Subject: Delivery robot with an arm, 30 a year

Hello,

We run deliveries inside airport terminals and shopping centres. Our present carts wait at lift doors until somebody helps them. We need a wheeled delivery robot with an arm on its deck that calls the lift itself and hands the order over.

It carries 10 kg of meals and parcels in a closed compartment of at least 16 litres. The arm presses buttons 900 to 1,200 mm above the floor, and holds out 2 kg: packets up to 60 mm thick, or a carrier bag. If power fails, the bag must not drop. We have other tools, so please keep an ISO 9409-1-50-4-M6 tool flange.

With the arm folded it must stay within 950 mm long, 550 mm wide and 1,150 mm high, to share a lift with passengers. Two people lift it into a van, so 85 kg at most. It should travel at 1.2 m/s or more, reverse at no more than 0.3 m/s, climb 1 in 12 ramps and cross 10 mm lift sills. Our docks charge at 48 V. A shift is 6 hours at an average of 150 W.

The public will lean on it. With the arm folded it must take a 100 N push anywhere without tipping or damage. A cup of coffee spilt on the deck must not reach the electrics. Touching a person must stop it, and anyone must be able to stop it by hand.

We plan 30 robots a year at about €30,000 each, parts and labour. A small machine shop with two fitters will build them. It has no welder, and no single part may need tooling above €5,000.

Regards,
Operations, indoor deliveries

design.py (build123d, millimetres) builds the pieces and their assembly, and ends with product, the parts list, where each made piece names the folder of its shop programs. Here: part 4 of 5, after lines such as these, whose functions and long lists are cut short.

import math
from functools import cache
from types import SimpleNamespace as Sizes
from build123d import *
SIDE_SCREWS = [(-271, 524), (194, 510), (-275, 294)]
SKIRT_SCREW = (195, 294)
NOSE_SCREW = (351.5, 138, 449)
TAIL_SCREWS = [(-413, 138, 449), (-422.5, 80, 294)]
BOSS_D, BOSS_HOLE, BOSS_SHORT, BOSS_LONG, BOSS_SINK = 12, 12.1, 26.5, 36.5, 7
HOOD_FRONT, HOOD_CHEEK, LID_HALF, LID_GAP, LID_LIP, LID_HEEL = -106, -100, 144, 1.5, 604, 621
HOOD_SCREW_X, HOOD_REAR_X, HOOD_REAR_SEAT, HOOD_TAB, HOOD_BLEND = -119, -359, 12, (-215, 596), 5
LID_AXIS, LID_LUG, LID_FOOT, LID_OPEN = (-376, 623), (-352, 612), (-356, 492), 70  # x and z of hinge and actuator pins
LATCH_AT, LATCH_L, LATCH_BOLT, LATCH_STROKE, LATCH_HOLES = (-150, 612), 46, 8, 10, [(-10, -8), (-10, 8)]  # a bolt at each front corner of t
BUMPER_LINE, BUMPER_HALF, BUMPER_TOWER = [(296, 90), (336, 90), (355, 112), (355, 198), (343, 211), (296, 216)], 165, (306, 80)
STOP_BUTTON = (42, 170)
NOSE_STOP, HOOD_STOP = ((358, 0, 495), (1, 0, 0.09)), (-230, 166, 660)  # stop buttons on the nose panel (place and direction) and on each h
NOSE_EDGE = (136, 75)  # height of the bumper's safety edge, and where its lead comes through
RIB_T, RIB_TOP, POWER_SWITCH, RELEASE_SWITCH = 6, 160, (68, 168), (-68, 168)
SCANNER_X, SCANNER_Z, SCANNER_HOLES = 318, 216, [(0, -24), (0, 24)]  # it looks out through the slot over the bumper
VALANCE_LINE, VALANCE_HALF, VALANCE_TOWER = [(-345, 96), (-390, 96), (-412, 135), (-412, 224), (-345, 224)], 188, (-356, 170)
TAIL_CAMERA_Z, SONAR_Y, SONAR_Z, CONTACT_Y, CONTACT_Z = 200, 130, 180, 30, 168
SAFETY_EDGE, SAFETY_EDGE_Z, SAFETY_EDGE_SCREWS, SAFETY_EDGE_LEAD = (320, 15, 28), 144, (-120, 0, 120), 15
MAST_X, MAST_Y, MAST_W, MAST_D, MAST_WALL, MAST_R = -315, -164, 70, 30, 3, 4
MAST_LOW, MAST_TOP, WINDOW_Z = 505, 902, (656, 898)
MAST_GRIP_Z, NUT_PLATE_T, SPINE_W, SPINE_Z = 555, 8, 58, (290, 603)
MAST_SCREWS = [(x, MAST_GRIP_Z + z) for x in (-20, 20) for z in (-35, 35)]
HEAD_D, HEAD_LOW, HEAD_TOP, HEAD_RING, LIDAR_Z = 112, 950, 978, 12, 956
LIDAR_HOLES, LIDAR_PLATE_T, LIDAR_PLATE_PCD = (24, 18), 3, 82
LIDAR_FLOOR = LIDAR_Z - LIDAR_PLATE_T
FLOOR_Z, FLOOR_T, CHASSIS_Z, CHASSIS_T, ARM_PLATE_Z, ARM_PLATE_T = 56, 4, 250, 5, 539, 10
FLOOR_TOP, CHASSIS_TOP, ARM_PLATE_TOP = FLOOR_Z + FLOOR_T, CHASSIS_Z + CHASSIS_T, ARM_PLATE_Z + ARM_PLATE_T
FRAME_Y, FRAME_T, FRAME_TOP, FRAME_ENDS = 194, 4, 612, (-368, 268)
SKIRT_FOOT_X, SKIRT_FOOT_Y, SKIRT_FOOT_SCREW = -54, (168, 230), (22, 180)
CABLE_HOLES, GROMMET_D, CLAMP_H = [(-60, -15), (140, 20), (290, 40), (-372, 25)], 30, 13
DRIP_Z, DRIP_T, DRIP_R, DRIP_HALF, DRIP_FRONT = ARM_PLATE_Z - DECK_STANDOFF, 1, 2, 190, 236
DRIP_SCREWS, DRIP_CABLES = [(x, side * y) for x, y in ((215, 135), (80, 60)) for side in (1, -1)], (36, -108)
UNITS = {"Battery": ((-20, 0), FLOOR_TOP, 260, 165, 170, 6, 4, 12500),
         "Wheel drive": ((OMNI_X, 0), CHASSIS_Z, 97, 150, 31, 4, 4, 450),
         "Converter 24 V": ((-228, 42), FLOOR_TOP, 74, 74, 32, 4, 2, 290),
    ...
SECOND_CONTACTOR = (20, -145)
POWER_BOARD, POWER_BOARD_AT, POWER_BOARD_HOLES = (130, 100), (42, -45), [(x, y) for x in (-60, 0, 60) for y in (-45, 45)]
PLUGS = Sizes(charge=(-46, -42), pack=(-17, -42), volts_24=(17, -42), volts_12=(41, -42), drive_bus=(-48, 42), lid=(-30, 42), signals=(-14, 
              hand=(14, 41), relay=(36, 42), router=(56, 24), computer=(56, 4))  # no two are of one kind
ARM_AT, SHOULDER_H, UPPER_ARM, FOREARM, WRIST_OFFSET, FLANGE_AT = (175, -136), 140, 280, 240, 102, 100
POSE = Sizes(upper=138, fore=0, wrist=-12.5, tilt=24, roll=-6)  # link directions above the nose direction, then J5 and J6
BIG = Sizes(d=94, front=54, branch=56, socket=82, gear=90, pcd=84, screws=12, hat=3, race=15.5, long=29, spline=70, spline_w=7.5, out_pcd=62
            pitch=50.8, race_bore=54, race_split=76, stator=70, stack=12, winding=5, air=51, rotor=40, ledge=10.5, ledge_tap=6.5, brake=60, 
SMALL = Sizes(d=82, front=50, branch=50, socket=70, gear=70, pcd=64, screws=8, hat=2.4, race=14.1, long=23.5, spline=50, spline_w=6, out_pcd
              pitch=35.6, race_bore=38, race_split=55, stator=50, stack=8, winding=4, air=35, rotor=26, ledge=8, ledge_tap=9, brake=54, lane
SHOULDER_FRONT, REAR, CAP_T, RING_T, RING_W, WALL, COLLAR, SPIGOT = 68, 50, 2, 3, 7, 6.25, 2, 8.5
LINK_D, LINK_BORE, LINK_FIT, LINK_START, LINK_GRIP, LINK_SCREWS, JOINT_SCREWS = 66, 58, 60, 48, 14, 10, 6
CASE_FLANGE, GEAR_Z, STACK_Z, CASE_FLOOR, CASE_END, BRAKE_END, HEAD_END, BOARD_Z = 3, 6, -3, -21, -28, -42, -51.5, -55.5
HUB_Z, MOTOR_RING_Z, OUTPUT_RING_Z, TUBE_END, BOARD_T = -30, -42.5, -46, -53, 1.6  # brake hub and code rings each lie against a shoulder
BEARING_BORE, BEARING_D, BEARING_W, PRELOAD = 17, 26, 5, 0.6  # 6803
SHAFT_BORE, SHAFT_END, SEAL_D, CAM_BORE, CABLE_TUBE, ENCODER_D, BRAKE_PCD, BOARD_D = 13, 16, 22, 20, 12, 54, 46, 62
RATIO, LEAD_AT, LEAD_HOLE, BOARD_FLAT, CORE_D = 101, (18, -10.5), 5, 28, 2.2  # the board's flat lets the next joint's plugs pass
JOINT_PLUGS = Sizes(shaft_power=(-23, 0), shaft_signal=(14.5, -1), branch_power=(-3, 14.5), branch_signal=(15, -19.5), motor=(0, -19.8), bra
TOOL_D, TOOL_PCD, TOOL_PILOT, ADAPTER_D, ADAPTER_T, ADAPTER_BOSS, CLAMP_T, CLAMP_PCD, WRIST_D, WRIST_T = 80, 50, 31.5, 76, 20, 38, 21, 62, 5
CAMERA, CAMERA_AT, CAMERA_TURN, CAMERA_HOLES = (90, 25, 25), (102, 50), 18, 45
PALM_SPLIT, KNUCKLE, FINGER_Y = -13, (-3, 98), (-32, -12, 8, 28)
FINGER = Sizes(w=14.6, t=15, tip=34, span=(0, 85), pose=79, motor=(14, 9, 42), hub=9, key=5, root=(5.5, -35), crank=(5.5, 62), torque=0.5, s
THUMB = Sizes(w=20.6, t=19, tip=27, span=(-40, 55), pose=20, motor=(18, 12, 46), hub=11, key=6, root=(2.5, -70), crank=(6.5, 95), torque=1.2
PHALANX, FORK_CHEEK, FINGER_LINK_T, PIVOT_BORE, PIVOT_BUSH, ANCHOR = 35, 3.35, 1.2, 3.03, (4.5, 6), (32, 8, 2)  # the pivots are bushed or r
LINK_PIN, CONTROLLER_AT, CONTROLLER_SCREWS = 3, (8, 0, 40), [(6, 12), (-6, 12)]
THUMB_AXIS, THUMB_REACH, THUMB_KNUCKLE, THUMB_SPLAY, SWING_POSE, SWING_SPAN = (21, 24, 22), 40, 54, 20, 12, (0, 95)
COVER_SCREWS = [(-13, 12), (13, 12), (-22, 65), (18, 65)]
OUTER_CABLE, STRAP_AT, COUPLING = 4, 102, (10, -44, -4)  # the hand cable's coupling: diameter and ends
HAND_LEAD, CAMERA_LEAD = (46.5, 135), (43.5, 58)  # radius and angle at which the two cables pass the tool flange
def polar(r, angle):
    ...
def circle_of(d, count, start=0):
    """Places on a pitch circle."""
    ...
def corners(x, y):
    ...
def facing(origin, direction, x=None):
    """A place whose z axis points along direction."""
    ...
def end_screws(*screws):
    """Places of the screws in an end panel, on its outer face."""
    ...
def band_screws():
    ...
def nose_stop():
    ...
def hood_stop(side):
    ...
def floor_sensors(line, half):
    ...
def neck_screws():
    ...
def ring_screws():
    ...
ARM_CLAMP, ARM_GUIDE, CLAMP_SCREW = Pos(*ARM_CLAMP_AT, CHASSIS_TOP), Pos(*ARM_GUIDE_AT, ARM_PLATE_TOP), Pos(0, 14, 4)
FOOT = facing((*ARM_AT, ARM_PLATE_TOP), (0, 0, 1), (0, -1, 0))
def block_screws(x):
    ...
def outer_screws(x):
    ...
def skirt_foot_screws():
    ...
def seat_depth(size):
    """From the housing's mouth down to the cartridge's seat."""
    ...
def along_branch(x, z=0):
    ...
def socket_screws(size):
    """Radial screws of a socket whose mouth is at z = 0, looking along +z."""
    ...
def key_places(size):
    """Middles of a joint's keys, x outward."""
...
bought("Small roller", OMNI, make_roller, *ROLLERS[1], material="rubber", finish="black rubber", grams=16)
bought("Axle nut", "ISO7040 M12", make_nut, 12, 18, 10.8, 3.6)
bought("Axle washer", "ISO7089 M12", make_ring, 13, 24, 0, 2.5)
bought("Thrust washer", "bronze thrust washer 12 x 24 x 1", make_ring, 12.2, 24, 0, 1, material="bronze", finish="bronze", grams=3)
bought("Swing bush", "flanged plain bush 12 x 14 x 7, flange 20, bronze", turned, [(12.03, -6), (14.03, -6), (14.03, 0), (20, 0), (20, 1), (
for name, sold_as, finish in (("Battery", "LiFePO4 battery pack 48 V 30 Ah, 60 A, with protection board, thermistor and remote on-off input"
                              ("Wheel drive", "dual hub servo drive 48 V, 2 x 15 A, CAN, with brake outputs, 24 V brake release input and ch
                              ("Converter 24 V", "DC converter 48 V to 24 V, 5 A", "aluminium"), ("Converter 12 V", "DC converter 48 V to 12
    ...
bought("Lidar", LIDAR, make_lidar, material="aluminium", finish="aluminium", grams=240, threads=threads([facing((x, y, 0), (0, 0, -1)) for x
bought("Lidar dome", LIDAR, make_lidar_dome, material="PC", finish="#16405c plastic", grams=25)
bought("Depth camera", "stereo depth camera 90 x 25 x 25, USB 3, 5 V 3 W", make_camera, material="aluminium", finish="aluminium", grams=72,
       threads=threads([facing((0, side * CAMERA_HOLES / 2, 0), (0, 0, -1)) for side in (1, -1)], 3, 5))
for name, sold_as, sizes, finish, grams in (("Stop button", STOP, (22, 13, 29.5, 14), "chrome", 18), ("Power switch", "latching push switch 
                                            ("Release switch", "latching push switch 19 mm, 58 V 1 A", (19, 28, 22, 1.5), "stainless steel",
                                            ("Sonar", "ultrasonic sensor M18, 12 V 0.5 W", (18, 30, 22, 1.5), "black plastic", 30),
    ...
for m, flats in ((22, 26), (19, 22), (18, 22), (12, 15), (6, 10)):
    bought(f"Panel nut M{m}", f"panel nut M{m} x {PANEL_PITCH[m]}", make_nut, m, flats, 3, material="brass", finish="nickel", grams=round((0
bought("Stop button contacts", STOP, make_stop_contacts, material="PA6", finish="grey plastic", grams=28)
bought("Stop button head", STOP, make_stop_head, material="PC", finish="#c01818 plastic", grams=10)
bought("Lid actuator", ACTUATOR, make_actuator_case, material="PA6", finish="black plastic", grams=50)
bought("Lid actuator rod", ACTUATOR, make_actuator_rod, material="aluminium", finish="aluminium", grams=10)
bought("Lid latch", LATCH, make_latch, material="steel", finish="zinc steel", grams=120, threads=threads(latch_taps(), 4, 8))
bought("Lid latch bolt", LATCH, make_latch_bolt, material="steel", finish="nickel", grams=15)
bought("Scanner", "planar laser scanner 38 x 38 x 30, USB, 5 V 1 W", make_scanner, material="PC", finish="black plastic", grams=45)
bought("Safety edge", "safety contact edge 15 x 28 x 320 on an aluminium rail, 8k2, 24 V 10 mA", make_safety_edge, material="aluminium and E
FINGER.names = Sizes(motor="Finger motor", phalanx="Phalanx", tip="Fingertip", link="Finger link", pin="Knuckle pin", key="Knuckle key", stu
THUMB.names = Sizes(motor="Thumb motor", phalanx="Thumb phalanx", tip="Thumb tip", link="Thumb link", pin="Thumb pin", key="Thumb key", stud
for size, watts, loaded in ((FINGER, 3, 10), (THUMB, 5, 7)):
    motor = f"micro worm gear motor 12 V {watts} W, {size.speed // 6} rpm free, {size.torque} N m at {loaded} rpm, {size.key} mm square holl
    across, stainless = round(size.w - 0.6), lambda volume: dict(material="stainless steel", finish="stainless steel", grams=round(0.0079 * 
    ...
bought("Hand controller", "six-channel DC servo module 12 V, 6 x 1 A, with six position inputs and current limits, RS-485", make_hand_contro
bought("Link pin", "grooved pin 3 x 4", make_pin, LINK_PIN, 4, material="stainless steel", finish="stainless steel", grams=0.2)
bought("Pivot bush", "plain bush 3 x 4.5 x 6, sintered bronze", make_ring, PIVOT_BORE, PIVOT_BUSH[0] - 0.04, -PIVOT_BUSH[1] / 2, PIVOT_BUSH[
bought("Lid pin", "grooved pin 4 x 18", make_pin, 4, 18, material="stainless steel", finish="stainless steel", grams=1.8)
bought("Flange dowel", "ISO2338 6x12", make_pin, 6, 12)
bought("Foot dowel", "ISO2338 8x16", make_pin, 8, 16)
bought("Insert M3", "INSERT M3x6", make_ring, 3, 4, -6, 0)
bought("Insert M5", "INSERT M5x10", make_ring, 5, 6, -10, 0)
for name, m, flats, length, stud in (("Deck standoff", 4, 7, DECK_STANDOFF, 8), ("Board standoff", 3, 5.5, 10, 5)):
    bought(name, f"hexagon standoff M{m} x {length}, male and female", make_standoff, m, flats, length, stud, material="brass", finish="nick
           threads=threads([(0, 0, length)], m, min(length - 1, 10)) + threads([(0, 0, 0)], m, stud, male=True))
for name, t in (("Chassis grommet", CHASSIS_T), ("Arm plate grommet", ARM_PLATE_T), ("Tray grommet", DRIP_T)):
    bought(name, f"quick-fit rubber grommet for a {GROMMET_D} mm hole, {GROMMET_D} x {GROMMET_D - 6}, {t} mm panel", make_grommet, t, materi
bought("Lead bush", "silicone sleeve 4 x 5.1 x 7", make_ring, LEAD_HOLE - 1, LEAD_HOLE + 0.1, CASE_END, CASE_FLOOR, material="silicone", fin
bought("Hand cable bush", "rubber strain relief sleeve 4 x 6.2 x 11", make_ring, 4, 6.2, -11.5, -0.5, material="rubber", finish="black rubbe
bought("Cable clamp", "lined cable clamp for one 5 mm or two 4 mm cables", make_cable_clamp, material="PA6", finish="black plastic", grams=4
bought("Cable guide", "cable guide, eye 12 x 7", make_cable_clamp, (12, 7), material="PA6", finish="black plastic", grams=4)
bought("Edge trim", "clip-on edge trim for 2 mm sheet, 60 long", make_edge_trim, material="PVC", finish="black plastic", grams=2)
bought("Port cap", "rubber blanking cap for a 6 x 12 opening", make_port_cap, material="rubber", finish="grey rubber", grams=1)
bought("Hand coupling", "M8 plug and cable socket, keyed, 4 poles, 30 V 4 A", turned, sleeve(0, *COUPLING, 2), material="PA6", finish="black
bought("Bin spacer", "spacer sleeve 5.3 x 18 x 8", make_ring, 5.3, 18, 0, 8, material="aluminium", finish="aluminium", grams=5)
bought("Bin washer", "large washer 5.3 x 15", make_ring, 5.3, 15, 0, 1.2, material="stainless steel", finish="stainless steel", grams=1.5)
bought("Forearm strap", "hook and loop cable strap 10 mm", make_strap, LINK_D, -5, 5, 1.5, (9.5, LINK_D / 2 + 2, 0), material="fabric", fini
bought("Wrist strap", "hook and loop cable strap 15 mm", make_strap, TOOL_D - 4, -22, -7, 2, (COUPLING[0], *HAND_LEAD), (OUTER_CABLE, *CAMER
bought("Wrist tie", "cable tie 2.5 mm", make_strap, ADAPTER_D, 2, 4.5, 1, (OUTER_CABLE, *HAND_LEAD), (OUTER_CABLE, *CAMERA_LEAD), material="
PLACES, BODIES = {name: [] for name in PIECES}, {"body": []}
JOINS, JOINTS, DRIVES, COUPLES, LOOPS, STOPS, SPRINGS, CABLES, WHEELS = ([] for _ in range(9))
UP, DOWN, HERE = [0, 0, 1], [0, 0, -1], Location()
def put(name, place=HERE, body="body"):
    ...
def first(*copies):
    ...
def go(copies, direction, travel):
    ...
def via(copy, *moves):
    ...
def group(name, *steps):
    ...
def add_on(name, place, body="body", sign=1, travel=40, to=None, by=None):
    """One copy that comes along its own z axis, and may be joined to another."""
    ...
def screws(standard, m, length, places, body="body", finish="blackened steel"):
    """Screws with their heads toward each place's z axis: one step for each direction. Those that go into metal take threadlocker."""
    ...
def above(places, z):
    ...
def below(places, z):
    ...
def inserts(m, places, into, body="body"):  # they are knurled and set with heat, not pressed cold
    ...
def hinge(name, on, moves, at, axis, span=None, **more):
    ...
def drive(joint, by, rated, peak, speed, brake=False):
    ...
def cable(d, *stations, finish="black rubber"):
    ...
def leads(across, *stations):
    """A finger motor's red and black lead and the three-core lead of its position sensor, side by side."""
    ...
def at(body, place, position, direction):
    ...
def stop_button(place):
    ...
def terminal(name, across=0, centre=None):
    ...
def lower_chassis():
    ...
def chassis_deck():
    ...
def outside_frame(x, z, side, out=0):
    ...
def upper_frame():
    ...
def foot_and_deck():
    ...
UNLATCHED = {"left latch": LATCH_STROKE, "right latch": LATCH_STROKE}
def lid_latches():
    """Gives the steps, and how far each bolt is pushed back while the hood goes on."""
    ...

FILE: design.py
def hood_and_mast():
    (hx, hz), (lx, lz), (fx, fz) = LID_AXIS, LID_LUG, LID_FOOT
    ram = facing((fx, 0, fz), (lx - fx, 0, lz - fz), (lz - fz, 0, fx - lx))
    lid, case, rod = put("Lid", HERE, "lid"), put("Lid actuator", ram, "lid actuator"), put("Lid actuator rod", ram, "lid rod")
    steps = [first(lid), go([case, rod], way(ram, z=-1), 60), add_on("Lid pin", facing((lx, -9, lz), (0, 1, 0)), "lid", travel=25, to=lid, by="press")]
    for side, name in ((1, "left"), (-1, "right")):
        shoulder = put(f"Hood shoulder {name}")
        steps += [group(f"{name} shoulder", first(shoulder), add_on("Lid pin", facing((hx, side * (LID_HALF + LID_GAP + 10), hz), (0, -side, 0)), travel=15, to=shoulder, by="press"), *stop_button(hood_stop(side))),
                  go(f"@{name} shoulder", [0, side, 0], 30)]
    pin = put("Lid pin", facing((fx, -9, fz), (0, 1, 0)))
    JOINS.append([pin, "Actuator foot-1", "press"])
    opened = Vector(lx - hx, 0, lz - hz).rotate(Axis.Y, -LID_OPEN) + Vector(hx - fx, 0, hz - fz)
    hinge("lid", "body", "lid", [hx, 0, hz], [0, -1, 0], [0, LID_OPEN], after=UNLATCHED)
    hinge("lid actuator", "body", "lid actuator", [fx, 0, fz], [0, 1, 0], [-10, 10], after=UNLATCHED)
    JOINTS.append({"name": "lid stroke", "type": "slide", "on": "lid actuator", "moves": "lid rod", "at": point(ram), "axis": way(ram), "range": [0, round(opened.length - ACTUATOR_L, 1)], "after": UNLATCHED})
    LOOPS.append({"between": ["lid rod", "lid"], "at": [lx, 0, lz], "axis": [0, 1, 0]})
    drive("lid stroke", [case, rod], 175, 200, 8)  # its screw holds the lid open, the latches hold it shut
    latches, pushed = lid_latches()
    axis = Pos(MAST_X, MAST_Y)
    mast, head = put("Mast", axis), put("Mast head", axis)
    nuts = put("Mast nut plate", Plane.XZ.offset(MAST_D / 2 - MAST_WALL - NUT_PLATE_T - MAST_Y).location * Pos(MAST_X, 0))
    JOINS.append([nuts, mast, "glue"])
    return [*latches, group("hood", *steps), {**go("@hood", UP, 150), "aside": pushed}, via(pin, ([0, 1, 0], 22), ([-1, 0, 0], 70)),
            *screws("ISO4762", 5, 30, above(block_screws(HOOD_SCREW_X), FRAME_TOP + 22)), *screws("ISO4762", 5, 20, above(outer_screws(HOOD_REAR_X), FRAME_TOP + HOOD_REAR_SEAT)),
            *screws("ISO7380", 4, 8, [outside_frame(*HOOD_TAB, side, 4) for side in (1, -1)], finish="stainless steel"),
            group("mast", first(mast), add_on("Mast window", Plane.XZ.offset(MAST_D / 2 - MAST_Y).location * Pos(MAST_X, sum(WINDOW_Z) / 2), travel=10, to=mast, by="glue"), go(nuts, DOWN, 110),
                  group("mast head", first(head), *inserts(3, [axis * Pos(x, y, LIDAR_FLOOR) for x, y in circle_of(LIDAR_PLATE_PCD, 4)] + [axis * s * Pos(0, 0, -MAST_WALL - 0.25) for s in neck_screws()], head),
                        group("lidar", first(put("Lidar plate", axis * Pos(0, 0, LIDAR_FLOOR))), go([put(name, axis * Pos(0, 0, LIDAR_Z)) for name in ("Lidar", "Lidar dome")], UP, 20),
                              *screws("ISO7380", 3, 8, [axis * place for place in below(corners(*LIDAR_HOLES), LIDAR_FLOOR)])),
                        go("@lidar", UP, 40), *screws("ISO7380", 3, 8, [axis * place for place in above(circle_of(LIDAR_PLATE_PCD, 4), LIDAR_Z)]),
                        add_on("Head ring", axis, travel=60), *screws("ISO10642", 3, 8, [axis * s for s in ring_screws()])),
                  go("@mast head", UP, 40), *screws("ISO10642", 3, 8, [axis * s for s in neck_screws()])),
            go("@mast", UP, 180), *screws("ISO4762", 5, 30, [outside_frame(MAST_X + x, z, -1) for x, z in MAST_SCREWS])]


def fit_panel(name, roots, direction, *more):
    """A panel with its bosses, solvent-welded in a jig that sets their depth and direction; each root is a boss's inner face."""
    panel, long = put(name), lambda root: root.position.Z < 400 and direction[1]
    steps = [add_on("Long panel boss" if long(root) else "Panel boss", root, sign=-1, travel=15, to=panel, by="glue") for root in roots]
    return [group(name, first(panel), *steps, *more), go("@" + name, direction, 170),
            *(step for root in roots for step in screws("ISO4762", 4, 35 if long(root) else 30 if direction[0] and root.position.Z > 400 else 25, [root * Pos(0, 0, (BOSS_LONG if long(root) else BOSS_SHORT) - BOSS_SINK)]))]

def panels():
    steps, roots = [], lambda places: [p * Pos(0, 0, -BOSS_SHORT) for p in places]
    for side, name in ((-1, "right"), (1, "left")):
        turn = Pos(SKIRT_FOOT_X, 0) * Rot(0, 0, 180 * (side < 0)) * Pos(-SKIRT_FOOT_X, 0)
        foot, places = put("Skirt foot", turn), [(x, y) for x, y in skirt_foot_screws() if y * side > 0]
        JOINS.append([foot, f"Skirt {name}-1", "glue"])
        liner = put(f"Arch liner {name}")
        JOINS.append([liner, f"Skirt {name}-1", "glue"])
        steps += [group(f"{name} skirt foot", first(foot), *inserts(5, below(places, FLOOR_TOP), foot)),
                  *fit_panel(f"Skirt {name}", [outside_frame(*SKIRT_SCREW, side)], [0, side, 0], go(f"@{name} skirt foot", [0, -side, 0], 30), go(liner, [0, -side, 0], 30)),
                  *screws("ISO4762", 5, 14, below(places, FLOOR_Z)),
                  *fit_panel(f"Side panel {name}", [outside_frame(x, z, side) for x, z in SIDE_SCREWS], [0, side, 0])]
    return [*steps, *fit_panel("Nose panel", roots(end_screws(NOSE_SCREW)), [1, 0, 0], *stop_button(nose_stop())), *fit_panel("Nose band", roots(band_screws()), [1, 0, 0]),
            *fit_panel("Tail panel", roots(end_screws(*TAIL_SCREWS)), [-1, 0, 0])]


def arm_joint(name, housing_name, size, front, housing, mouth, own, other, span, axis, carries, **more):
    """A cartridge in its housing (on link own), its flange in the socket at mouth (on link other). Gives the group's steps."""
    kind, rotor, ahead, behind = "Big" if size is BIG else "Small", f"{name} rotor", way(housing), way(housing, z=-1)
    seat, out = housing * Pos(0, 0, front - seat_depth(size)), mouth * Rot(180, 0, 0) * Pos(0, 0, -seat_depth(size) - COLLAR)
    face, end, rear = GEAR_Z + size.long, housing * Pos(0, 0, -REAR) * Rot(180, 0, 0), lambda x, y, z: seat * facing((x, y, z), DOWN)
    shell, case, stator, disc = put(housing_name, housing, own), *(put(f"{kind} {n}", seat, own) for n in ("motor case", "stator", "seal plate"))
    shaft, magnets, cam = (put(f"{kind} {n}", seat, rotor) for n in ("rotor shaft", "magnet rotor", "wave generator"))
    cup, outer = (put(f"{kind} {n}", seat, own) for n in ("flexspline", "crossed roller outer ring"))
    spline, inner, flange, tube = (put(f"{kind} {n}", out, other) for n in ("circular spline", "crossed roller inner ring", "output flange", "cable tube"))
    bearings = [[put("Rotor bearing outer ring", seat * Pos(0, 0, z), link), put("Rotor bearing inner ring", seat * Pos(0, 0, z), rotor)] for z, link in ((CASE_FLOOR - BEARING_W, own), (face + 1, other))]
    brake, hub = put(f"{kind} brake", seat, own), put(f"{kind} brake disc", seat, rotor)
    head, steady = put("Encoder head", seat, own), [put(f"Tube bearing {ring} ring", seat * Pos(0, 0, TUBE_END), link) for ring, link in (("outer", own), ("inner", other))]
    JOINS.extend([[stator, case, "glue"], [magnets, shaft, "glue"], [cam, shaft, "glue"], [hub, shaft, "glue"], [tube, flange, "glue"], [steady[0], head, "press"], *([b[1], shaft, "press"] for b in bearings)])
    JOINS.append([bearings[0][0], case, "glue"])  # retaining compound, which sets while the wave washer preloads the pair; the flange slides over the front ring
    hinge(name, *((own, other) if carries else (other, own)), point(housing), axis, span, **more)
    hinge(rotor, own, rotor, point(housing), axis)
    COUPLES.append({"follows": rotor, "drive": name, "ratio": RATIO if carries else -RATIO, "between": [cam, spline if carries else cup], "unit": True})
    drive(name, [stator, magnets], *((63, 107) if size is BIG else (10, 36)), 180, brake=True)  # big: 0.9 N m x 101 x 70%
    (mx, my), (bx, by), under = JOINT_PLUGS.motor, JOINT_PLUGS.brake, BOARD_Z - BOARD_T
    for k, (dx, dy) in enumerate(circle_of(1.8, 3, 90)):  # phases, 0.75 mm2 in PTFE
        x, y, pole = LEAD_AT[0] + dx, LEAD_AT[1] + dy, mx + 5 * (k - 1)
        cable(1.5, at(own, seat, (x, y, STACK_Z - size.stack - size.winding), DOWN), at(own, seat, (x, y, under - 2), DOWN), at(own, seat, (pole + 6, -8 - k, under - 9 + k), (-1, 0, 0)),
              at(own, seat, (pole, my + 4, under - 4), (0, -1, 0)), finish="red rubber")
    for x in (bx - 0.6, bx + 0.6):  # brake coil
        cable(1, at(own, seat, (x, size.brake / 2, BRAKE_END + 4), (0, 1, -1)), at(own, seat, (x, BOARD_D / 2 + 2.5, under - 3), DOWN), at(own, seat, (x, by + 3.8, under - 9), (0, -1, 0)),
              at(own, seat, (x, by, under - 4), UP), finish="blue rubber")
    cap = put(f"{kind} cap", end, own)
    ring = put(f"{kind} cap O-ring", end * Pos(0, 0, -2.55), own)
    steps = [group(f"{name} motor", first(case), add_on("Lead bush", seat * Pos(*LEAD_AT), own, -1, 10, case, "press"), go(stator, ahead, 30), add_on("Wave washer", seat * Pos(0, 0, CASE_FLOOR - BEARING_W - PRELOAD), own),
                   group(f"{name} shaft", first(shaft), go(magnets, ahead, 70), go(bearings[0], behind, 30)), go(f"@{name} shaft", ahead, 60),
                   go([brake, hub], behind, 30), *screws("ISO4762", 3, 12, [rear(x, y, CASE_END - 7) for x, y in circle_of(BRAKE_PCD - 3, 3, 60)], own),
                   add_on("Motor encoder ring", seat, rotor, -1, 10, shaft, "glue")),
             first(shell), go(f"@{name} motor", ahead, 100),
             group(f"{name} seal", first(disc), add_on("Shaft seal", seat * Pos(0, 0, 2), own, travel=10, to=disc, by="press")), go(f"@{name} seal", ahead, 50),
             go([cup, outer, inner, spline, cam], ahead, 50), *screws("ISO4762", 3, 30, [seat * Pos(x, y, GEAR_Z + size.hat + size.race) for x, y in gear_screws(size)], own),
             add_on(f"{kind} output seal", seat * Pos(0, 0, face - 3), own, travel=20, to=shell, by="press"), go(bearings[1], ahead, 20),  # pressed by its inner ring, the shaft's rear end on an anvil
             group(f"{name} flange", first(flange), go(tube, behind, 20),
                   *(add_on("Joint key", out * Pos(0, 0, seat_depth(size) + COLLAR + SPIGOT) * place, other, travel=8, to=flange, by="glue") for place in key_places(size))), go(f"@{name} flange", ahead, 110),
             *screws("ISO4762", size.out_m, 16, [out * Pos(x, y, flange_screw_z(size)) for x, y in spline_screws(size)], other),
             add_on("Output encoder ring", out, other, -1, 45, tube, "glue"), group(f"{name} head", first(head), go(steady, ahead, 15)), go(f"@{name} head", behind, 50),
             add_on("Driver board", seat * Pos(0, 0, under), own, -1), *screws("ISO4762", 3, 20, [rear(x, y, under) for x, y in circle_of(BRAKE_PCD, 3)], own)]
    close = [group(f"{name} cap", first(cap), {"put": [ring], "in_place": "opened"}), go(f"@{name} cap", behind, 20), add_on(f"{kind} cap ring", end * Pos(0, 0, CAP_T), own, travel=10),
             *screws("ISO10642", 2, 10, [end * Pos(x, y, CAP_T + RING_T) for x, y in cap_holes(size)], own, "stainless steel")]  # once the next joint is plugged in
    lock = screws("ISO10642", 3, 12, [mouth * s for s in socket_screws(size)], other, "zinc steel")  # class 10.9
    return Sizes(build=group(name, *steps), lock=lock, close=close, seat=seat, housing=housing, own=own, other=other, size=size, ahead=ahead, behind=behind)


def in_plane(angle):
    x, z = polar(1, angle)
    return Vector(x, 0, z)


ACROSS = Vector(0, 1, 0)
SHOULDER = Vector(*ARM_AT, ARM_PLATE_TOP + SHOULDER_H)
ELBOW = SHOULDER + in_plane(POSE.upper) * UPPER_ARM
WRIST_1 = ELBOW + in_plane(POSE.fore) * FOREARM
WRIST_2 = WRIST_1 + ACROSS * WRIST_OFFSET
WRIST_3 = WRIST_2 + in_plane(POSE.wrist) * WRIST_OFFSET
TOOL_WAY = in_plane(POSE.wrist - 90).rotate(Axis((0, 0, 0), in_plane(POSE.wrist)), -POSE.tilt)
TOOL = facing(WRIST_3 + TOOL_WAY * FLANGE_AT, TOOL_WAY, in_plane(POSE.wrist)) * Rot(0, 0, POSE.roll)
PALM, CAMERA_ARM = TOOL * Pos(0, 0, PALM_Z), TOOL * Rot(0, 0, CAMERA_TURN)


def worm_joint(name, size, motor, on, moves, piece, angle, span):
    """A worm gear motor with the fork that it turns."""
    turned_by = motor * Rot(0, angle, 0)
    case, hub, fork = put(size.names.motor, motor, on), put(f"{size.names.motor} hub", turned_by, moves), put(piece, turned_by, moves)
    key = put(size.names.key, turned_by, moves)
    JOINS.extend([[key, fork, "glue"], [key, hub, "glue"]])  # its square carries the torque; the adhesive keeps it from sliding out
    hinge(name, on, moves, point(motor), way(motor, 0, 1, 0), [end - angle for end in span])
    drive(name, [case, hub], size.torque, 2 * size.torque, size.speed)  # the worm locks itself
    return fork, turned_by, [go([case, hub], way(motor, z=-1) if size is THUMB else way(turned_by, z=-1), 25), go(key, way(motor, 0, 1, 0), 25)]


def digit(name, size, motor, on, holder):
    phalanx, near, steps = worm_joint(name, size, motor, on, name, size.names.phalanx, size.pose, size.span)
    bend, side, outer = fingertip_angle(size, size.pose), way(motor, 0, 1, 0), f"{name} tip"
    far = near * Pos(0, 0, PHALANX) * Rot(0, bend, 0)
    root, end = (motor * beside(size, size.root)).position, (far * beside(size, size.crank)).position
    tip, link, anchor = put(size.names.tip, far, outer), put(size.names.link, facing(root, side, end - root), f"{name} link"), put("Link anchor", motor * anchor_place(size), on)
    JOINS.append([anchor, holder, "glue"])
    steps += [add_on("Pivot bush", near * facing((0, y, PHALANX), (0, y or 1, 0)), name, travel=15, to=phalanx, by="glue") for y in ((-3.3, 3.3) if size is THUMB else (0,))]
    hinge(outer, name, outer, point(far), side, [round(fingertip_angle(size, curl) - bend, 1) for curl in size.span])
    hinge(f"{name} link", on, f"{name} link", list(root), side, [size.span[0] - size.pose - 5, size.span[1] - size.pose + 5])
    LOOPS.append({"between": [f"{name} link", outer], "at": list(end), "axis": side})
    return [group(name, first(phalanx), add_on("Finger pad", near * pad_place(size, PHALANX_PAD), name, travel=3, to=phalanx, by="glue"), *steps, go(tip, way(far), 25),
                  add_on(size.names.pin, far * facing((0, 0.3 - size.w / 2, 0), (0, 1, 0)), outer, travel=25, to=tip, by="press"),
                  add_on("Finger pad", far * pad_place(size, size.tip - PAD_BACK), outer, travel=3, to=tip, by="glue"), go(link, side, 5),
                  add_on(size.names.stud, far * beside(size, size.crank, FINGER_LINK_T + 0.2), outer, travel=25, to=tip, by="press"),
                  group(f"{name} anchor", first(anchor), add_on("Link pin", motor * beside(size, size.root), on, travel=6, to=anchor, by="press")), go(f"@{name} anchor", side, 5)),
            go("@" + name, way(motor), 60), *screws("ISO4762", 2, 6, [motor * motor_screw(size)], on)]


def hand():
    """Thumb and fingers open to 100 mm, and their pads stand parallel up to 68 mm. The thumb presses with 20 N, which holds 2 kg from a friction of 0.5."""
    palm = put("Palm", PALM, "hand")
    steps = [first(palm), *inserts(3, [PALM * facing((x, y, 0), DOWN) for x, y in PALM_SCREWS], palm, "hand")]
    for name, place in zip(("little finger", "ring finger", "middle finger", "forefinger"), knuckles()):
        steps += digit(name, FINGER, PALM * place, "hand", palm)
        leads(way(PALM, 0, 1, 0), at("hand", PALM * place, (0, 0, 1 - FINGER.motor[2]), DOWN), at("hand", PALM, (0.8, place.position.Y / 2, 47), (1, 0, -1)))
    swing = PALM * THUMB_MOTOR
    base, turned_by, mount = worm_joint("thumb swing", FINGER, swing, "hand", "thumb base", "Thumb base", SWING_POSE, SWING_SPAN)
    thumb = turned_by * THUMB_JOINT
    leads(way(PALM, 0, 1, 0), at("hand", swing, (-6, 0, -39), (-1, 0, 0)), at("hand", PALM, (0.8, -12, 31), (1, 0, 1)))
    leads(way(PALM), at("thumb base", thumb, (THUMB.motor[0] / 2 - 1, 0, -25), (1, 0, 0)), at("hand", PALM, (12, 28, 42), (-1, 0, 0)), at("hand", PALM, (4, 16, 42), (0, -1, 0)))
    steps += [group("thumb base", first(base), *mount, *digit("thumb", THUMB, thumb, "thumb base", base)), go("@thumb base", way(swing), 60),
              *screws("ISO4762", 2, 6, [swing * motor_screw(FINGER)], "hand")]
    board = PALM * Pos(CONTROLLER_AT)
    steps += [go(put("Hand controller", board, "hand"), way(PALM, -1, 0, 0), 40),
              *screws("TAPPING", 2.2, 6.5, [board * facing((-1.2, y, z), (-1, 0, 0)) for y, z in CONTROLLER_SCREWS], "hand", "stainless steel")]
    return group("hand", *steps, go(put("Hand cover", PALM, "hand"), way(PALM, -1, 0, 0), 20),
                 *screws("TAPPING", 2.2, 9.5, [PALM * facing((PALM_SPLIT - 3, y, z), (-1, 0, 0)) for y, z in COVER_SCREWS], "hand", "stainless steel"),
                 add_on("Hand wrist", TOOL, "hand", -1, 10), *screws("ISO10642", 3, 14, [TOOL * facing((x, y, PALM_Z - 8), DOWN) for x, y in PALM_SCREWS], "hand"))


def link(name, body, start, end, length):
    """A link tube between two housings: its step, and the screws at each end."""
    middle = facing((start.position + end.position) / 2, end.position - start.position, ACROSS)
    steps = screws("ISO10642", 3, 8, [middle * s for s in link_tube_screws(length)], body)
    far, near = ([go([s["put"][k]], s["from"], s["travel"]) for s in steps] for k in (0, 1))
    return go(put(name, middle, body), way(middle), 30), near, far, way(middle)


def arm():
    upper, fore, wrist, offset = in_plane(POSE.upper), in_plane(POSE.fore), in_plane(POSE.wrist), ACROSS * (BIG.branch + COLLAR + BIG.front)
    h1, h2, h3 = facing(SHOULDER, DOWN, ACROSS), facing(SHOULDER + offset, -ACROSS, upper), facing(ELBOW + offset, -ACROSS, -upper)
    elbow, h4, h5, h6 = facing(ELBOW, ACROSS, fore), facing(WRIST_1, ACROSS, -fore), facing(WRIST_2, wrist, -ACROSS), facing(WRIST_3, TOOL_WAY, -wrist)
    about = lambda half, now: [-half - now, half - now]  # the arm's own range; within it the controller keeps the arm clear of deck, hood and mast
    level = [0, -1, 0]
    j1 = arm_joint("J1", "Shoulder housing", BIG, SHOULDER_FRONT, h1, FOOT * Pos(0, 0, FOOT_H), "shoulder", "body", about(175, 0), UP, False)
    j2 = arm_joint("J2", "Upper arm housing", BIG, BIG.front, h2, h1 * along_branch(BIG.branch), "upper arm", "shoulder", about(175, POSE.upper - 90), level, False)
    j3 = arm_joint("J3", "Upper arm housing", BIG, BIG.front, h3, elbow * Pos(0, 0, BIG.branch), "upper arm", "forearm", about(150, POSE.fore - POSE.upper), level, True)
    j4 = arm_joint("J4", "Forearm housing", SMALL, SMALL.front, h4, h5 * along_branch(SMALL.branch), "forearm", "wrist 1", about(175, POSE.wrist - POSE.fore), level, True)
    j5 = arm_joint("J5", "Wrist housing", SMALL, SMALL.front, h5, h6 * along_branch(SMALL.branch), "wrist 1", "wrist 2", about(175, -90 - POSE.tilt), way(h5), True)
    j6 = arm_joint("J6", "Wrist housing", SMALL, SMALL.front, h6, TOOL * TOOL_MOUTH, "wrist 2", "hand", about(175, POSE.roll), way(h6), True, after={"J4": 90})  # the stowed hand is raised before it turns all round
    tube_1, near_1, far_1, along_1 = link("Upper arm tube", "upper arm", h2, h3, UPPER_ARM)
    tube_2, near_2, far_2, along_2 = link("Forearm tube", "forearm", elbow, h4, FOREARM)
    flange, (cx, cz) = put("Tool flange", TOOL, "hand"), CAMERA_AT
    adapter = put("Hand adapter", TOOL, "hand")
    straps = [put("Forearm strap", facing(ELBOW + fore * STRAP_AT, fore, UP), "forearm"), put("Wrist strap", TOOL, "hand"), put("Wrist tie", TOOL, "hand")]
    coupling = put("Hand coupling", TOOL * Pos(*polar(*HAND_LEAD)), "hand")
    JOINS.extend([[straps[0], "Forearm tube-1", "tie"], [straps[1], flange, "tie"], [straps[1], coupling, "tie"], [straps[2], adapter, "tie"]])
    arm_cables(j1, j2, j3, j4, j5, j6, elbow)
    return [*(j.build for j in (j1, j2, j3, j4, j5, j6)), hand(),
            group("upper arm", first("@J2"), tube_1, *near_1, go("@J3", along_1, 30), *far_1),
            group("forearm", first(put("Elbow", elbow, "forearm")), tube_2, *near_2, go("@J4", along_2, 30), *far_2),
            group("camera", first(put("Camera bracket", CAMERA_ARM, "hand")), add_on("Depth camera", CAMERA_ARM * Pos(cx, 0, cz), "hand", travel=10),
                  *screws("ISO7380", 3, 8, [CAMERA_ARM * facing((cx, side * CAMERA_HOLES / 2, cz - 5), DOWN) for side in (1, -1)], "hand")),
            go("@J1", UP, 40), *j1.lock,
            go("@upper arm", j2.behind, 30), *j2.lock, *j1.close, *j2.close, go("@forearm", j3.ahead, 30), *j3.lock, *j3.close,
            group("wrist", first("@J5"), go("@J6", j5.ahead, 20), *j5.lock, *j5.close, *j6.close,
                  go(flange, j6.ahead, 20), *j6.lock, add_on("Flange dowel", TOOL * Pos(TOOL_PCD / 2, 0, -6), "hand", travel=15, to=flange, by="press"), go(adapter, way(TOOL), 15),
                  add_on("Hand cable bush", TOOL * hand_cable_hole(), "hand", travel=14, to=adapter, by="press"),
                  *screws("ISO4762", 6, 20, [TOOL * Pos(x, y, 10) for x, y in circle_of(TOOL_PCD, 4, 45)], "hand"), go("@camera", j6.ahead, 45),
                  *screws("ISO4762", 4, 16, [CAMERA_ARM * Pos(x, y, ADAPTER_T + 8) for x, y in circle_of(CLAMP_PCD, 2, 90)], "hand"), go("@hand", j6.ahead, 20),
                  *screws("ISO10642", 3, 14, [TOOL * s for s in wrist_screws(WRIST_D)], "hand")),
            via("@wrist", (j4.ahead, 12), ([1, 0, 0], 200)), *j4.lock, *j4.close, {"put": straps, "in_place": "wound"}, go(coupling, j6.behind, 25)]


def back(stations):
    return [(body, position, [-v for v in direction]) for body, position, direction in stations[::-1]]


def arm_cables(j1, j2, j3, j4, j5, j6, elbow):
    """Each joint's lead is two cores of 1.5 mm2 and a signal cable. It is threaded through its own hollow shaft, the small signal plug first and then the ferrules, and clamped on its own board;
    its keyed plugs pass window and lane of the neighbouring joint, and go into that board while its cap is off."""
    under = BOARD_Z - BOARD_T
    def by_tube(j, k):
        """From the board's terminal, through the hollow shaft, out of the flange."""
        (x, y), way_in = (JOINT_PLUGS.shaft_power, 1) if k < 2 else (JOINT_PLUGS.shaft_signal, -1)
        u, v = polar(1.5, 120 * (k + 1))
        return [at(j.own, j.seat, (x + 3 * way_in, y + 1.3 * v, under - 3), (way_in, 0, -0.3)), at(j.own, j.seat, (u, v, TUBE_END), UP), at(j.other, j.seat, (u, v, seat_depth(j.size) + COLLAR + SPIGOT), UP)]
    def by_branch(j, k, to_link=False):
        """From the board's socket, past its flat and the brake, into the branch."""
        (x, y), across = JOINT_PLUGS.branch_power if k < 2 else JOINT_PLUGS.branch_signal, 2.4 * (1 - k)
        plug = (x + 20, y + 2.5 - 5 * k) if k < 2 else (x + 3, y)
        start = [at(j.own, j.seat, (*plug, under - 3), (1, 0, 0)), at(j.own, j.seat, (*polar(j.size.lane, (24, 16, -28)[k]), BOARD_Z + 3), UP)]
        if to_link:
            return [*start, at(j.own, j.housing, (j.size.lane + 0.6, across, -18), (0.8, 0, 1)), at(j.own, j.housing, (52, across, -12), (1, 0, 0))]
        return [*start, at(j.own, j.housing, (j.size.brake / 2 + 4, across, -8), (0.3, 0, 1))]
    for k, finish in enumerate(("red rubber", "black rubber", "grey rubber")):
        for run in ([terminal("Arm controller", -24 - 3 * k), *(("body", [ARM_AT[0] + 2.4 * (k - 1), ARM_AT[1], z], UP) for z in (DRIP_Z - 10, ARM_PLATE_TOP)), *back(by_tube(j1, k))],
                    [*by_branch(j1, k), *back(by_tube(j2, k))], [*by_branch(j2, k, True), *back(by_branch(j3, k, True))],
                    [*by_tube(j3, k), at("forearm", elbow, (45, 2.4 * (k - 1), 0), (1, 0, 0)), *back(by_branch(j4, k, True))],
                    [*by_tube(j4, k), *back(by_branch(j5, k))], [*by_tube(j5, k), *back(by_branch(j6, k))]):
            cable(CORE_D, *run, finish=finish)
    cx, cz = CAMERA_AT
    strapped = lambda lead, *heights: [at("hand", TOOL, (*polar(*lead), z), UP) for z in heights]
    to_hand = [("forearm", [187, -120, 929], [1, 0.15, 0.1]), ("forearm", [238, -109, 921], [1, 0.15, -0.6]), *strapped(HAND_LEAD, COUPLING[1])]
    cable(OUTER_CABLE, *strapped(HAND_LEAD, COUPLING[2], 4),
          at("hand", TOOL, (-45, 27, 20), (-0.8, -0.5, 0.2)), at("hand", TOOL, (-57, 10, 16), (0, -1, -0.3)), at("hand", TOOL, (-38, 0, ADAPTER_T - 7), (1, 0, 0)), at("hand", TOOL, (-12, 0, ADAPTER_T - 7), (1, 0, 0)),
          at("hand", TOOL, (0, 0, 32), UP), at("hand", PALM, (0, 0, 12), UP), at("hand", PALM, (0.8, 0, 26), UP))
    to_camera = [("forearm", [204, -137, 922], [1, 0, -0.1]), ("wrist 2", [268, -112, 872], [0.6, 0.3, -1]), *strapped(CAMERA_LEAD, -24, 4),
                 at("hand", CAMERA_ARM, (cx - 38, 37, cz - 14), (0.5, 0, 1)), at("hand", CAMERA_ARM, (cx - CAMERA[1] / 2, 30, cz + 12), (1, -0.2, 0))]
    plug, port = [POWER_BOARD_AT[0] + PLUGS.hand[0], POWER_BOARD_AT[1] + PLUGS.hand[1], CHASSIS_TOP + 22], terminal("Computer")[1]
    # The two outer cables are fast at the chassis and at the wrist. Between, they slide through guide and forearm strap, and draw on a loop of 350 mm under the drip tray.
    for shift, start, ends in ((2.5, plug, to_hand), (-2.5, port, to_camera)):
        cable(OUTER_CABLE, ("body", start, UP), ("body", [48, 24 - shift, 300], DOWN), *(at("body", ARM_CLAMP, (x, -shift, CLAMP_H), (1, 0, 0)) for x in (-6, 6)),
              ("body", [112, 24 - shift, 300], UP), ("body", [112, 30 - shift, 400], UP), ("body", [40, 20 - shift, 470], [-1, -0.4, 0]), ("body", [-40, -40 + shift, 410], [0, -0.6, -1]), ("body", [0, -100 + shift, 375], [1, -0.3, 0]),
              ("body", [DRIP_CABLES[0], DRIP_CABLES[1] + shift, DRIP_Z], UP), *(at("body", ARM_GUIDE, (x, shift, CLAMP_H), (1, 0, 0)) for x in (-6, 6)),
              ("body", [120, -108 + shift, 582], UP), ("shoulder", [114, -82 + shift, 690], [-0.3, 0.2, 1]),
              at("upper arm", j2.housing, (170, shift, 38), (1, 0, 0)), ("upper arm", point(elbow, -10, 58, 64 + shift), [-1, -0.1, 0.1]), ("forearm", point(elbow, -54, 6, 51 + shift), [-0.1, -0.2, 1]),
              ("forearm", point(elbow, -11, -52, 37 + shift), [1, -0.2, 0.2]), *(("forearm", point(elbow, STRAP_AT + x, -LINK_D / 2 - 2.1, shift), [1, 0, 0]) for x in (-6, 6)), *ends)


def body_cables():
    def between(d, finish, start, *ways_and_end):
        cable(d, start, *ways_and_end[:-1], *back([ways_and_end[-1]]), finish=finish)
    through = lambda k, dx, dy, way: ("body", [CABLE_HOLES[k][0] + dx, CABLE_HOLES[k][1] + dy, CHASSIS_Z + 2], way)
    board = lambda plug, dx=0: ("body", [POWER_BOARD_AT[0] + plug[0] + dx, POWER_BOARD_AT[1] + plug[1], CHASSIS_TOP + 22], UP)
    battery = lambda y: ("body", [UNITS["Battery"][0][0] + UNITS["Battery"][2] / 2 - 4, y, FLOOR_TOP + UNITS["Battery"][4] - 3], [1, 0, 0])
    red, black, grey = "red rubber", "black rubber", "grey rubber"
    between(6, red, battery(14), through(1, -4, -6, UP), ("body", [40, 10, 345], [-1, -0.3, 0]), terminal("Main fuse"))
    between(6, black, battery(26), through(1, -4, 6, UP), terminal("Arm controller", 20))
    astern = lambda dx, dy: [through(0, dx, dy, DOWN), ("body", [-100, 2 * dy - 15, 237 - dx], [-1, 0, 0]), ("body", [-145, 2 * dy - 15, 237 - dx], [-1, 0, 0]), ("body", [-163 + dx / 2, 2 * dy - 15, 212], DOWN)]  # over the battery
    to_drive = lambda dx, dy: [*astern(dx, dy), ("body", [-180, 2 * dy - 15 + dx, 193], [-1, 0, 0]), terminal("Wheel drive", 2 * dy - 15 + dx)]
    between(5, black, terminal("Arm controller", 10), ("body", [60, -30, 362], [-1, 0, 0]), *to_drive(5, 3))
    between(6, red, terminal("Main fuse", -6), terminal("Contactor", 8))
    between(6, red, terminal("Contactor", -8), terminal("Contactor", -8, SECOND_CONTACTOR))
    between(6, red, terminal("Contactor", 8, SECOND_CONTACTOR), ("body", [100, -142, 350], [1, 0, 0]), terminal("Arm controller", -20))
    between(5, red, terminal("Contactor", 11, SECOND_CONTACTOR), ("body", [-20, -70, 352], [-0.6, 1, 0]), *to_drive(5, -3))
    between(3, red, terminal("Contactor", 4, SECOND_CONTACTOR), ("body", [10, -70, 340], [-0.3, 1, 0]), board(PLUGS.drive_bus))
    between(4, red, terminal("Main fuse", 6), board(PLUGS.pack, -2.5))
    between(4, black, board(PLUGS.pack, 2.5), ("body", [100, -80, 335], [1, 0, 0]), terminal("Arm controller", 15))
    for name, plug, dy in (("Converter 24 V", PLUGS.volts_24, 8), ("Converter 12 V", PLUGS.volts_12, -8)):
        between(5, red, board(plug), ("body", [-10, dy - 40, 320], [-1, 0.7, 0]), *astern(0, dy), terminal(name))
    between(4, grey, terminal("Wheel drive", 14), terminal("Braking resistor"))
    between(4, black, board(PLUGS.computer), terminal("Computer", -25))
    between(4, grey, terminal("Computer", -10), terminal("Router", -15))
    between(3, black, board(PLUGS.router), terminal("Router", -21))
    between(3, grey, terminal("Computer", -15), terminal("Arm controller", 28))
    between(3, black, board(PLUGS.relay), terminal("Safety relay", 4))
    between(3, grey, terminal("Safety relay", -4), terminal("Contactor", 0, SECOND_CONTACTOR))
    between(3, grey, terminal("Contactor", 0, SECOND_CONTACTOR), terminal("Contactor"))
    between(4, "yellow rubber", terminal("Safety relay"), through(2, -4, 0, DOWN), ("body", [BUMPER_LINE[2][0] - STOP_DEEP, *STOP_BUTTON], [-1, 0, 0]))
    stop_end, (sx, sy, _) = lambda place: at("body", place, (0, 0, -STOP_DEEP), DOWN), HOOD_STOP
    between(4, "yellow rubber", terminal("Safety relay", 5), stop_end(nose_stop()))
    between(4, "yellow rubber", terminal("Safety relay", 3), ("body", [60, 90, 398], [-1, 0.5, 0]), ("body", [-130, 168, 398], [-1, 0, 0]), ("body", [sx, sy, 520], UP), stop_end(hood_stop(1)))
    between(4, "yellow rubber", terminal("Safety relay", -3), ("body", [60, 70, 412], [-1, 0, 0]), ("body", [-85, 0, 425], [-0.2, -1, 0]), ("body", [-110, -164, 432], [-1, -0.2, 0]),
            ("body", [sx, -sy, 540], UP), stop_end(hood_stop(-1)))
    between(3, "yellow rubber", terminal("Safety relay", -5), through(2, 4, 4, DOWN), ("body", [278, 66, 190], DOWN), ("body", [BUMPER_LINE[2][0], NOSE_EDGE[1], NOSE_EDGE[0]], [-1, 0, 0]))
    between(3, grey, terminal("Safety relay", 6), terminal("Arm controller", 32))  # brake release
    for across, dx, fitting, depth in ((-10, -7, PANEL_BUTTON, 14), (-15, 7, PANEL_SOCKET, 12)):
        between(3, grey, terminal("Arm controller", across), *(("body", [ARM_AT[0] + dx, ARM_AT[1] - 5, z], UP) for z in (DRIP_Z - 10, ARM_PLATE_TOP)), at("body", FOOT * on_panel(*fitting), (0, 0, -depth), DOWN))
    between(5, black, terminal("Computer", -35), ("body", [-60, -120, 400], [-0.5, -1, 0]), ("body", [-200, -168, 420], [-1, 0, 0]), ("body", [MAST_X, MAST_Y, MAST_LOW], UP), ("body", [MAST_X, MAST_Y, LIDAR_Z], DOWN))
    rear = lambda dx, dy, z: [("body", [-130, 168, z], [-1, 0, 0]), ("body", [-330, 168, z], [-1, 0, 0]), ("body", [-374, 60 + dy, z], [0, -1, 0]), through(3, dx, dy, DOWN)]
    face = VALANCE_LINE[2][0]
    for k, (y, z, depth) in enumerate([(0, TAIL_CAMERA_Z - 10, 28), (SONAR_Y, SONAR_Z, 30), (-SONAR_Y, SONAR_Z, 30), (CONTACT_Y, CONTACT_Z, 16), (-CONTACT_Y, CONTACT_Z, 16)]):
        start = terminal("Computer", 30 + 3 * k) if k < 3 else board(PLUGS.charge, 5 * k - 17.5)
        between(3, black, start, *rear(-2, 4 * k - 8, 350 + 4 * k), ("body", [-356, 18 + 4 * k, 236], [1, 0, 0]), ("body", [-336, 20 + 4 * k, 218], DOWN), ("body", [face + depth, y, z], [1, 0, 0]))
    between(3, grey, terminal("Computer", -30), board(PLUGS.signals))  # lid and latch commands, and the hand's RS-485 pair
    between(3, grey, terminal("Computer", -20), ("body", [-30, 20, 335], [-0.6, -1, -0.3]), *to_drive(-5, 0))  # CAN
    between(3, grey, terminal("Computer", -5), terminal("Safety relay", -6))  # watchdog and reset
    into_valance = lambda dx, dy, z: [*rear(dx, dy, z), ("body", [-352, 25 + dy, 240], [1, 0, 0]), ("body", [-330, 25 + dy, 218], DOWN)]
    between(3, "yellow rubber", terminal("Safety relay", 2), ("body", [60, 90, 374], [-1, 0.5, 0]), *into_valance(3, -6, 374), ("body", [face, SAFETY_EDGE_LEAD, SAFETY_EDGE_Z], [1, 0, 0]))
    between(3, grey, terminal("Safety relay", -2), ("body", [60, 90, 386], [-1, 0.5, 0]), *into_valance(3, -2, 386), ("body", [face + 28, *RELEASE_SWITCH], [1, 0, 0]))
    between(3, grey, ("body", [face + 28, RELEASE_SWITCH[0], RELEASE_SWITCH[1] - 4], [1, 0, 0]), terminal("Wheel drive", -30))
    for k, (ahead, behind) in enumerate(zip(floor_sensors(VALANCE_LINE, VALANCE_HALF), floor_sensors(BUMPER_LINE, BUMPER_HALF))):
        side = 1 - 2 * k
        between(3, black, terminal("Computer", 22 + 4 * k), *into_valance(3, 6 - 4 * k, 342 + 4 * k), ("body", [-356, side * 100, 178], [0, side, 0]), at("body", ahead, (0, 0, -30), DOWN))
        between(3, black, terminal("Computer", 10 + 4 * k), ("body", [240, 50 + 4 * side, 330], [1, 0, 0]), through(2, -3, 6 * side, DOWN), ("body", [287, 40 + 8 * side, 205], DOWN),
                ("body", [300, side * 100, 182], [0.3, side, 0]), at("body", behind, (0, 0, -30), DOWN))
    between(3, black, terminal("Computer", 5), ("body", [240, 40, 330], [1, 0, 0]), through(2, 3, -4, DOWN), ("body", [282, 14, 226], [0, -1, -0.3]), ("body", [SCANNER_X - 19, 0, SCANNER_Z + 6], [-1, 0, 0]))
    between(3, black, ("body", [face + 28, *POWER_SWITCH], [1, 0, 0]), ("body", [-160, 94, 160], [1, 0, 0]), ("body", [110, 94, 160], [1, 0, 0]), ("body", [140, 60, 205], [0, -0.6, 1]), battery(40))
    between(3, black, board(PLUGS.lid), *rear(0, 0, 380)[:3], ("body", [LID_FOOT[0] - 24, 25, 450], UP), ("lid actuator", [LID_FOOT[0] + 1, 10, 520], [0, 1, 0]))
    for side in (1, -1):
        between(3, black, board(PLUGS.lid, side), ("body", [-70, side * 140, 440], [-0.6, side * 0.8, 0.3]), ("body", [LATCH_AT[0], side * 172, 520], UP), ("body", [LATCH_AT[0], side * 172, LATCH_AT[1] - 16], DOWN))


def assembled():
    body_cables()
    return [*lower_chassis(), *chassis_deck(), *upper_frame(), *foot_and_deck(), *hood_and_mast(), *arm(), *panels()]

def copies(name):
    piece = MAKERS[name]()
    return [piece.moved(place) for place in PLACES[name]]


if __name__ == "__main__":
    order = assembled()
    assembly = Compound(children=[
        *copies("Side panel right"),  # Side panel right
        *copies("Side panel left"),  # Side panel left
        *copies("Nose panel"),  # Nose panel
        *copies("Skirt right"),  # Skirt right
        *copies("Skirt left"),  # Skirt left
        *copies("Nose band"),  # Nose band
        *copies("Tail panel"),  # Tail panel
        *copies("Panel boss"),  # Panel boss
        *copies("Long panel boss"),  # Long panel boss
        *copies("Lid"),  # Lid
        *copies("Hood shoulder left"),  # Hood shoulder left
        *copies("Hood shoulder right"),  # Hood shoulder right
        *copies("Bumper"),  # Bumper
        *copies("Tail valance"),  # Tail valance
        *copies("Mast head"),  # Mast head
        *copies("Arch liner right"),  # Arch liner right
        *copies("Arch liner left"),  # Arch liner left
        *copies("Skirt foot"),  # Skirt foot
        *copies("Actuator foot"),  # Actuator foot
        *copies("Camera bracket"),  # Camera bracket
        *copies("Palm"),  # Palm
        *copies("Hand cover"),  # Hand cover
        *copies("Thumb base"),  # Thumb base
        *copies("Phalanx"),  # Phalanx
        *copies("Fingertip"),  # Fingertip
        *copies("Thumb phalanx"),  # Thumb phalanx
        *copies("Thumb tip"),  # Thumb tip
        *copies("Deck"),  # Deck
        *copies("Foot panel"),  # Foot panel
        *copies("Chassis plate"),  # Chassis plate
        *copies("Side frame"),  # Side frame
        *copies("Bulkhead"),  # Bulkhead
        *copies("Camera bar"),  # Camera bar
        *copies("Lidar plate"),  # Lidar plate
        *copies("Drip tray"),  # Drip tray
        *copies("Arm plate"),  # Arm plate
        *copies("Mast spacer"),  # Mast spacer
        *copies("Mast nut plate"),  # Mast nut plate
        *copies("Frame block"),  # Frame block
        *copies("Cross bar"),  # Cross bar
        *copies("Pedestal post"),  # Pedestal post
        *copies("Spring seat"),  # Spring seat
        *copies("Tall bracket"),  # Tall bracket
        *copies("Lower post"),  # Lower post
        *copies("Pivot post"),  # Pivot post
        *copies("Mast"),  # Mast
        *copies("Mast window"),  # Mast window
        *copies("Head ring"),  # Head ring
        *copies("Tool flange"),  # Tool flange
        *copies("Hand adapter"),  # Hand adapter
        *copies("Hand wrist"),  # Hand wrist
        *copies("Big output flange"),  # Big output flange
        *copies("Small output flange"),  # Small output flange
        *copies("Big motor case"),  # Big motor case
        *copies("Small motor case"),  # Small motor case
        *copies("Big seal plate"),  # Big seal plate
        *copies("Small seal plate"),  # Small seal plate
        *copies("Big cap ring"),  # Big cap ring
        *copies("Small cap ring"),  # Small cap ring
        *copies("Big cap"),  # Big cap
        *copies("Small cap"),  # Small cap
        *copies("Swing pin"),  # Swing pin
        *copies("Upper arm tube"),  # Upper arm tube
        *copies("Forearm tube"),  # Forearm tube
        *copies("Arm foot"),  # Arm foot
        *copies("Shoulder housing"),  # Shoulder housing
        *copies("Upper arm housing"),  # Upper arm housing
        *copies("Elbow"),  # Elbow
        *copies("Forearm housing"),  # Forearm housing
        *copies("Wrist housing"),  # Wrist housing
        *copies("Floor plate"),  # Floor plate
        *copies("Swing arm"),  # Swing arm
        *copies("Short bracket"),  # Short bracket
        *copies("Big rotor shaft"),  # Big rotor shaft
        *copies("Small rotor shaft"),  # Small rotor shaft
        *copies("Big cable tube"),  # Big cable tube
        *copies("Small cable tube"),  # Small cable tube
        *copies("Finger link"),  # Finger link
        *copies("Thumb link"),  # Thumb link
        *copies("Link anchor"),  # Link anchor
        *copies("Wheel spring"),  # Wheel spring
        *copies("Omni spring"),  # Omni spring
        *copies("Finger pad"),  # Finger pad
        *copies("Cargo bin"),  # Cargo bin
        *copies("Driver board"),  # Driver board
        *copies("Power board"),  # Power board
        *copies("Big flexspline"),  # Big flexspline
        *copies("Big circular spline"),  # Big circular spline
        *copies("Big wave generator"),  # Big wave generator
        *copies("Big crossed roller outer ring"),  # Big crossed roller outer ring
        *copies("Big crossed roller inner ring"),  # Big crossed roller inner ring
        *copies("Big stator"),  # Big stator
        *copies("Big magnet rotor"),  # Big magnet rotor
        *copies("Big brake"),  # Big brake
        *copies("Big brake disc"),  # Big brake disc
        *copies("Big output seal"),  # Big output seal
        *copies("Big cap O-ring"),  # Big cap O-ring
        *copies("Small flexspline"),  # Small flexspline
        *copies("Small circular spline"),  # Small circular spline
        *copies("Small wave generator"),  # Small wave generator
        *copies("Small crossed roller outer ring"),  # Small crossed roller outer ring
        *copies("Small crossed roller inner ring"),  # Small crossed roller inner ring
        *copies("Small stator"),  # Small stator
        *copies("Small magnet rotor"),  # Small magnet rotor
        *copies("Small brake"),  # Small brake
        *copies("Small brake disc"),  # Small brake disc
        *copies("Small output seal"),  # Small output seal
        *copies("Small cap O-ring"),  # Small cap O-ring
        *copies("Rotor bearing outer ring"),  # Rotor bearing outer ring
        *copies("Rotor bearing inner ring"),  # Rotor bearing inner ring
        *copies("Tube bearing outer ring"),  # Tube bearing outer ring
        *copies("Tube bearing inner ring"),  # Tube bearing inner ring
        *copies("Joint key"),  # Joint key
        *copies("Wave washer"),  # Wave washer
        *copies("Shaft seal"),  # Shaft seal
        *copies("Motor encoder ring"),  # Motor encoder ring
        *copies("Output encoder ring"),  # Output encoder ring
        *copies("Encoder head"),  # Encoder head
        *copies("Hub motor stator"),  # Hub motor stator
        *copies("Hub motor drum"),  # Hub motor drum
        *copies("Hub motor cover"),  # Hub motor cover
        *copies("Tyre"),  # Tyre
        *copies("Omni axle"),  # Omni axle
        *copies("Omni hub"),  # Omni hub
        *copies("Omni bearing cap"),  # Omni bearing cap
        *copies("Large roller"),  # Large roller
        *copies("Small roller"),  # Small roller
        *copies("Axle nut"),  # Axle nut
        *copies("Axle washer"),  # Axle washer
        *copies("Thrust washer"),  # Thrust washer
        *copies("Swing bush"),  # Swing bush
        *copies("Battery"),  # Battery
        *copies("Wheel drive"),  # Wheel drive
        *copies("Converter 24 V"),  # Converter 24 V
        *copies("Converter 12 V"),  # Converter 12 V
        *copies("Braking resistor"),  # Braking resistor
        *copies("Computer"),  # Computer
        *copies("Router"),  # Router
        *copies("Arm controller"),  # Arm controller
        *copies("Contactor"),  # Contactor
        *copies("Safety relay"),  # Safety relay
        *copies("Main fuse"),  # Main fuse
        *copies("Lidar"),  # Lidar
        *copies("Lidar dome"),  # Lidar dome
        *copies("Depth camera"),  # Depth camera
        *copies("Stop button"),  # Stop button
        *copies("Power switch"),  # Power switch
        *copies("Release switch"),  # Release switch
        *copies("Sonar"),  # Sonar
        *copies("Floor sensor"),  # Floor sensor
        *copies("Arm button"),  # Arm button
        *copies("Arm socket"),  # Arm socket
        *copies("Charge contact"),  # Charge contact
        *copies("Panel nut M22"),  # Panel nut M22
        *copies("Panel nut M19"),  # Panel nut M19
        *copies("Panel nut M18"),  # Panel nut M18
        *copies("Panel nut M12"),  # Panel nut M12
        *copies("Panel nut M6"),  # Panel nut M6
        *copies("Stop button contacts"),  # Stop button contacts
        *copies("Stop button head"),  # Stop button head
        *copies("Lid actuator"),  # Lid actuator
        *copies("Lid actuator rod"),  # Lid actuator rod
        *copies("Lid latch"),  # Lid latch
        *copies("Lid latch bolt"),  # Lid latch bolt
        *copies("Scanner"),  # Scanner
        *copies("Safety edge"),  # Safety edge
        *copies("Finger motor"),  # Finger motor
        *copies("Finger motor hub"),  # Finger motor hub
        *copies("Knuckle pin"),  # Knuckle pin
        *copies("Knuckle key"),  # Knuckle key
        *copies("Link stud"),  # Link stud
        *copies("Thumb motor"),  # Thumb motor
        *copies("Thumb motor hub"),  # Thumb motor hub
        *copies("Thumb pin"),  # Thumb pin
        *copies("Thumb key"),  # Thumb key
        *copies("Thumb stud"),  # Thumb stud
        *copies("Hand controller"),  # Hand controller
        *copies("Link pin"),  # Link pin
        *copies("Pivot bush"),  # Pivot bush
        *copies("Lid pin"),  # Lid pin
        *copies("Flange dowel"),  # Flange dowel
        *copies("Foot dowel"),  # Foot dowel
        *copies("Insert M3"),  # Insert M3
        *copies("Insert M5"),  # Insert M5
        *copies("Deck standoff"),  # Deck standoff
        *copies("Board standoff"),  # Board standoff
        *copies("Chassis grommet"),  # Chassis grommet
        *copies("Arm plate grommet"),  # Arm plate grommet
        *copies("Tray grommet"),  # Tray grommet
        *copies("Lead bush"),  # Lead bush
        *copies("Hand cable bush"),  # Hand cable bush
        *copies("Cable clamp"),  # Cable clamp
        *copies("Cable guide"),  # Cable guide
        *copies("Edge trim"),  # Edge trim
        *copies("Port cap"),  # Port cap
        *copies("Hand coupling"),  # Hand coupling
        *copies("Bin spacer"),  # Bin spacer
        *copies("Bin washer"),  # Bin washer
        *copies("Forearm strap"),  # Forearm strap
        *copies("Wrist strap"),  # Wrist strap
        *copies("Wrist tie"),  # Wrist tie
        *copies("Cap screw M6x16"),  # Cap screw M6x16
        *copies("Cap screw M5x20"),  # Cap screw M5x20
        *copies("Cap screw M8x45"),  # Cap screw M8x45
        *copies("Button screw M4x10"),  # Button screw M4x10
        *copies("Cap screw M4x8"),  # Cap screw M4x8
        *copies("Button screw M3x8"),  # Button screw M3x8
        *copies("Cap screw M5x16"),  # Cap screw M5x16
        *copies("Cap screw M5x14"),  # Cap screw M5x14
        *copies("Cap screw M6x20"),  # Cap screw M6x20
        *copies("Cap screw M6x12"),  # Cap screw M6x12
        *copies("Button screw M3x6"),  # Button screw M3x6
        *copies("Cap screw M5x10"),  # Cap screw M5x10
        *copies("Button screw M5x18"),  # Button screw M5x18
        *copies("Cap screw M4x14"),  # Cap screw M4x14
        *copies("Cap screw M6x18"),  # Cap screw M6x18
        *copies("Button screw M5x10"),  # Button screw M5x10
        *copies("Button screw M4x8"),  # Button screw M4x8
        *copies("Cap screw M5x30"),  # Cap screw M5x30
        *copies("Countersunk screw M3x8"),  # Countersunk screw M3x8
        *copies("Cap screw M3x12"),  # Cap screw M3x12
        *copies("Cap screw M3x30"),  # Cap screw M3x30
        *copies("Cap screw M4x16"),  # Cap screw M4x16
        *copies("Cap screw M3x20"),  # Cap screw M3x20
        *copies("Countersunk screw M2x10"),  # Countersunk screw M2x10
        *copies("Countersunk screw M3x12"),  # Countersunk screw M3x12
        *copies("Cap screw M3x16"),  # Cap screw M3x16
        *copies("Cap screw M2x6"),  # Cap screw M2x6
        *copies("Tapping screw 2.2x6.5"),  # Tapping screw 2.2x6.5
        *copies("Tapping screw 2.2x9.5"),  # Tapping screw 2.2x9.5
        *copies("Countersunk screw M3x14"),  # Countersunk screw M3x14
        *copies("Cap screw M4x35"),  # Cap screw M4x35
        *copies("Cap screw M4x25"),  # Cap screw M4x25
        *copies("Cap screw M4x30"),  # Cap screw M4x30
    ])
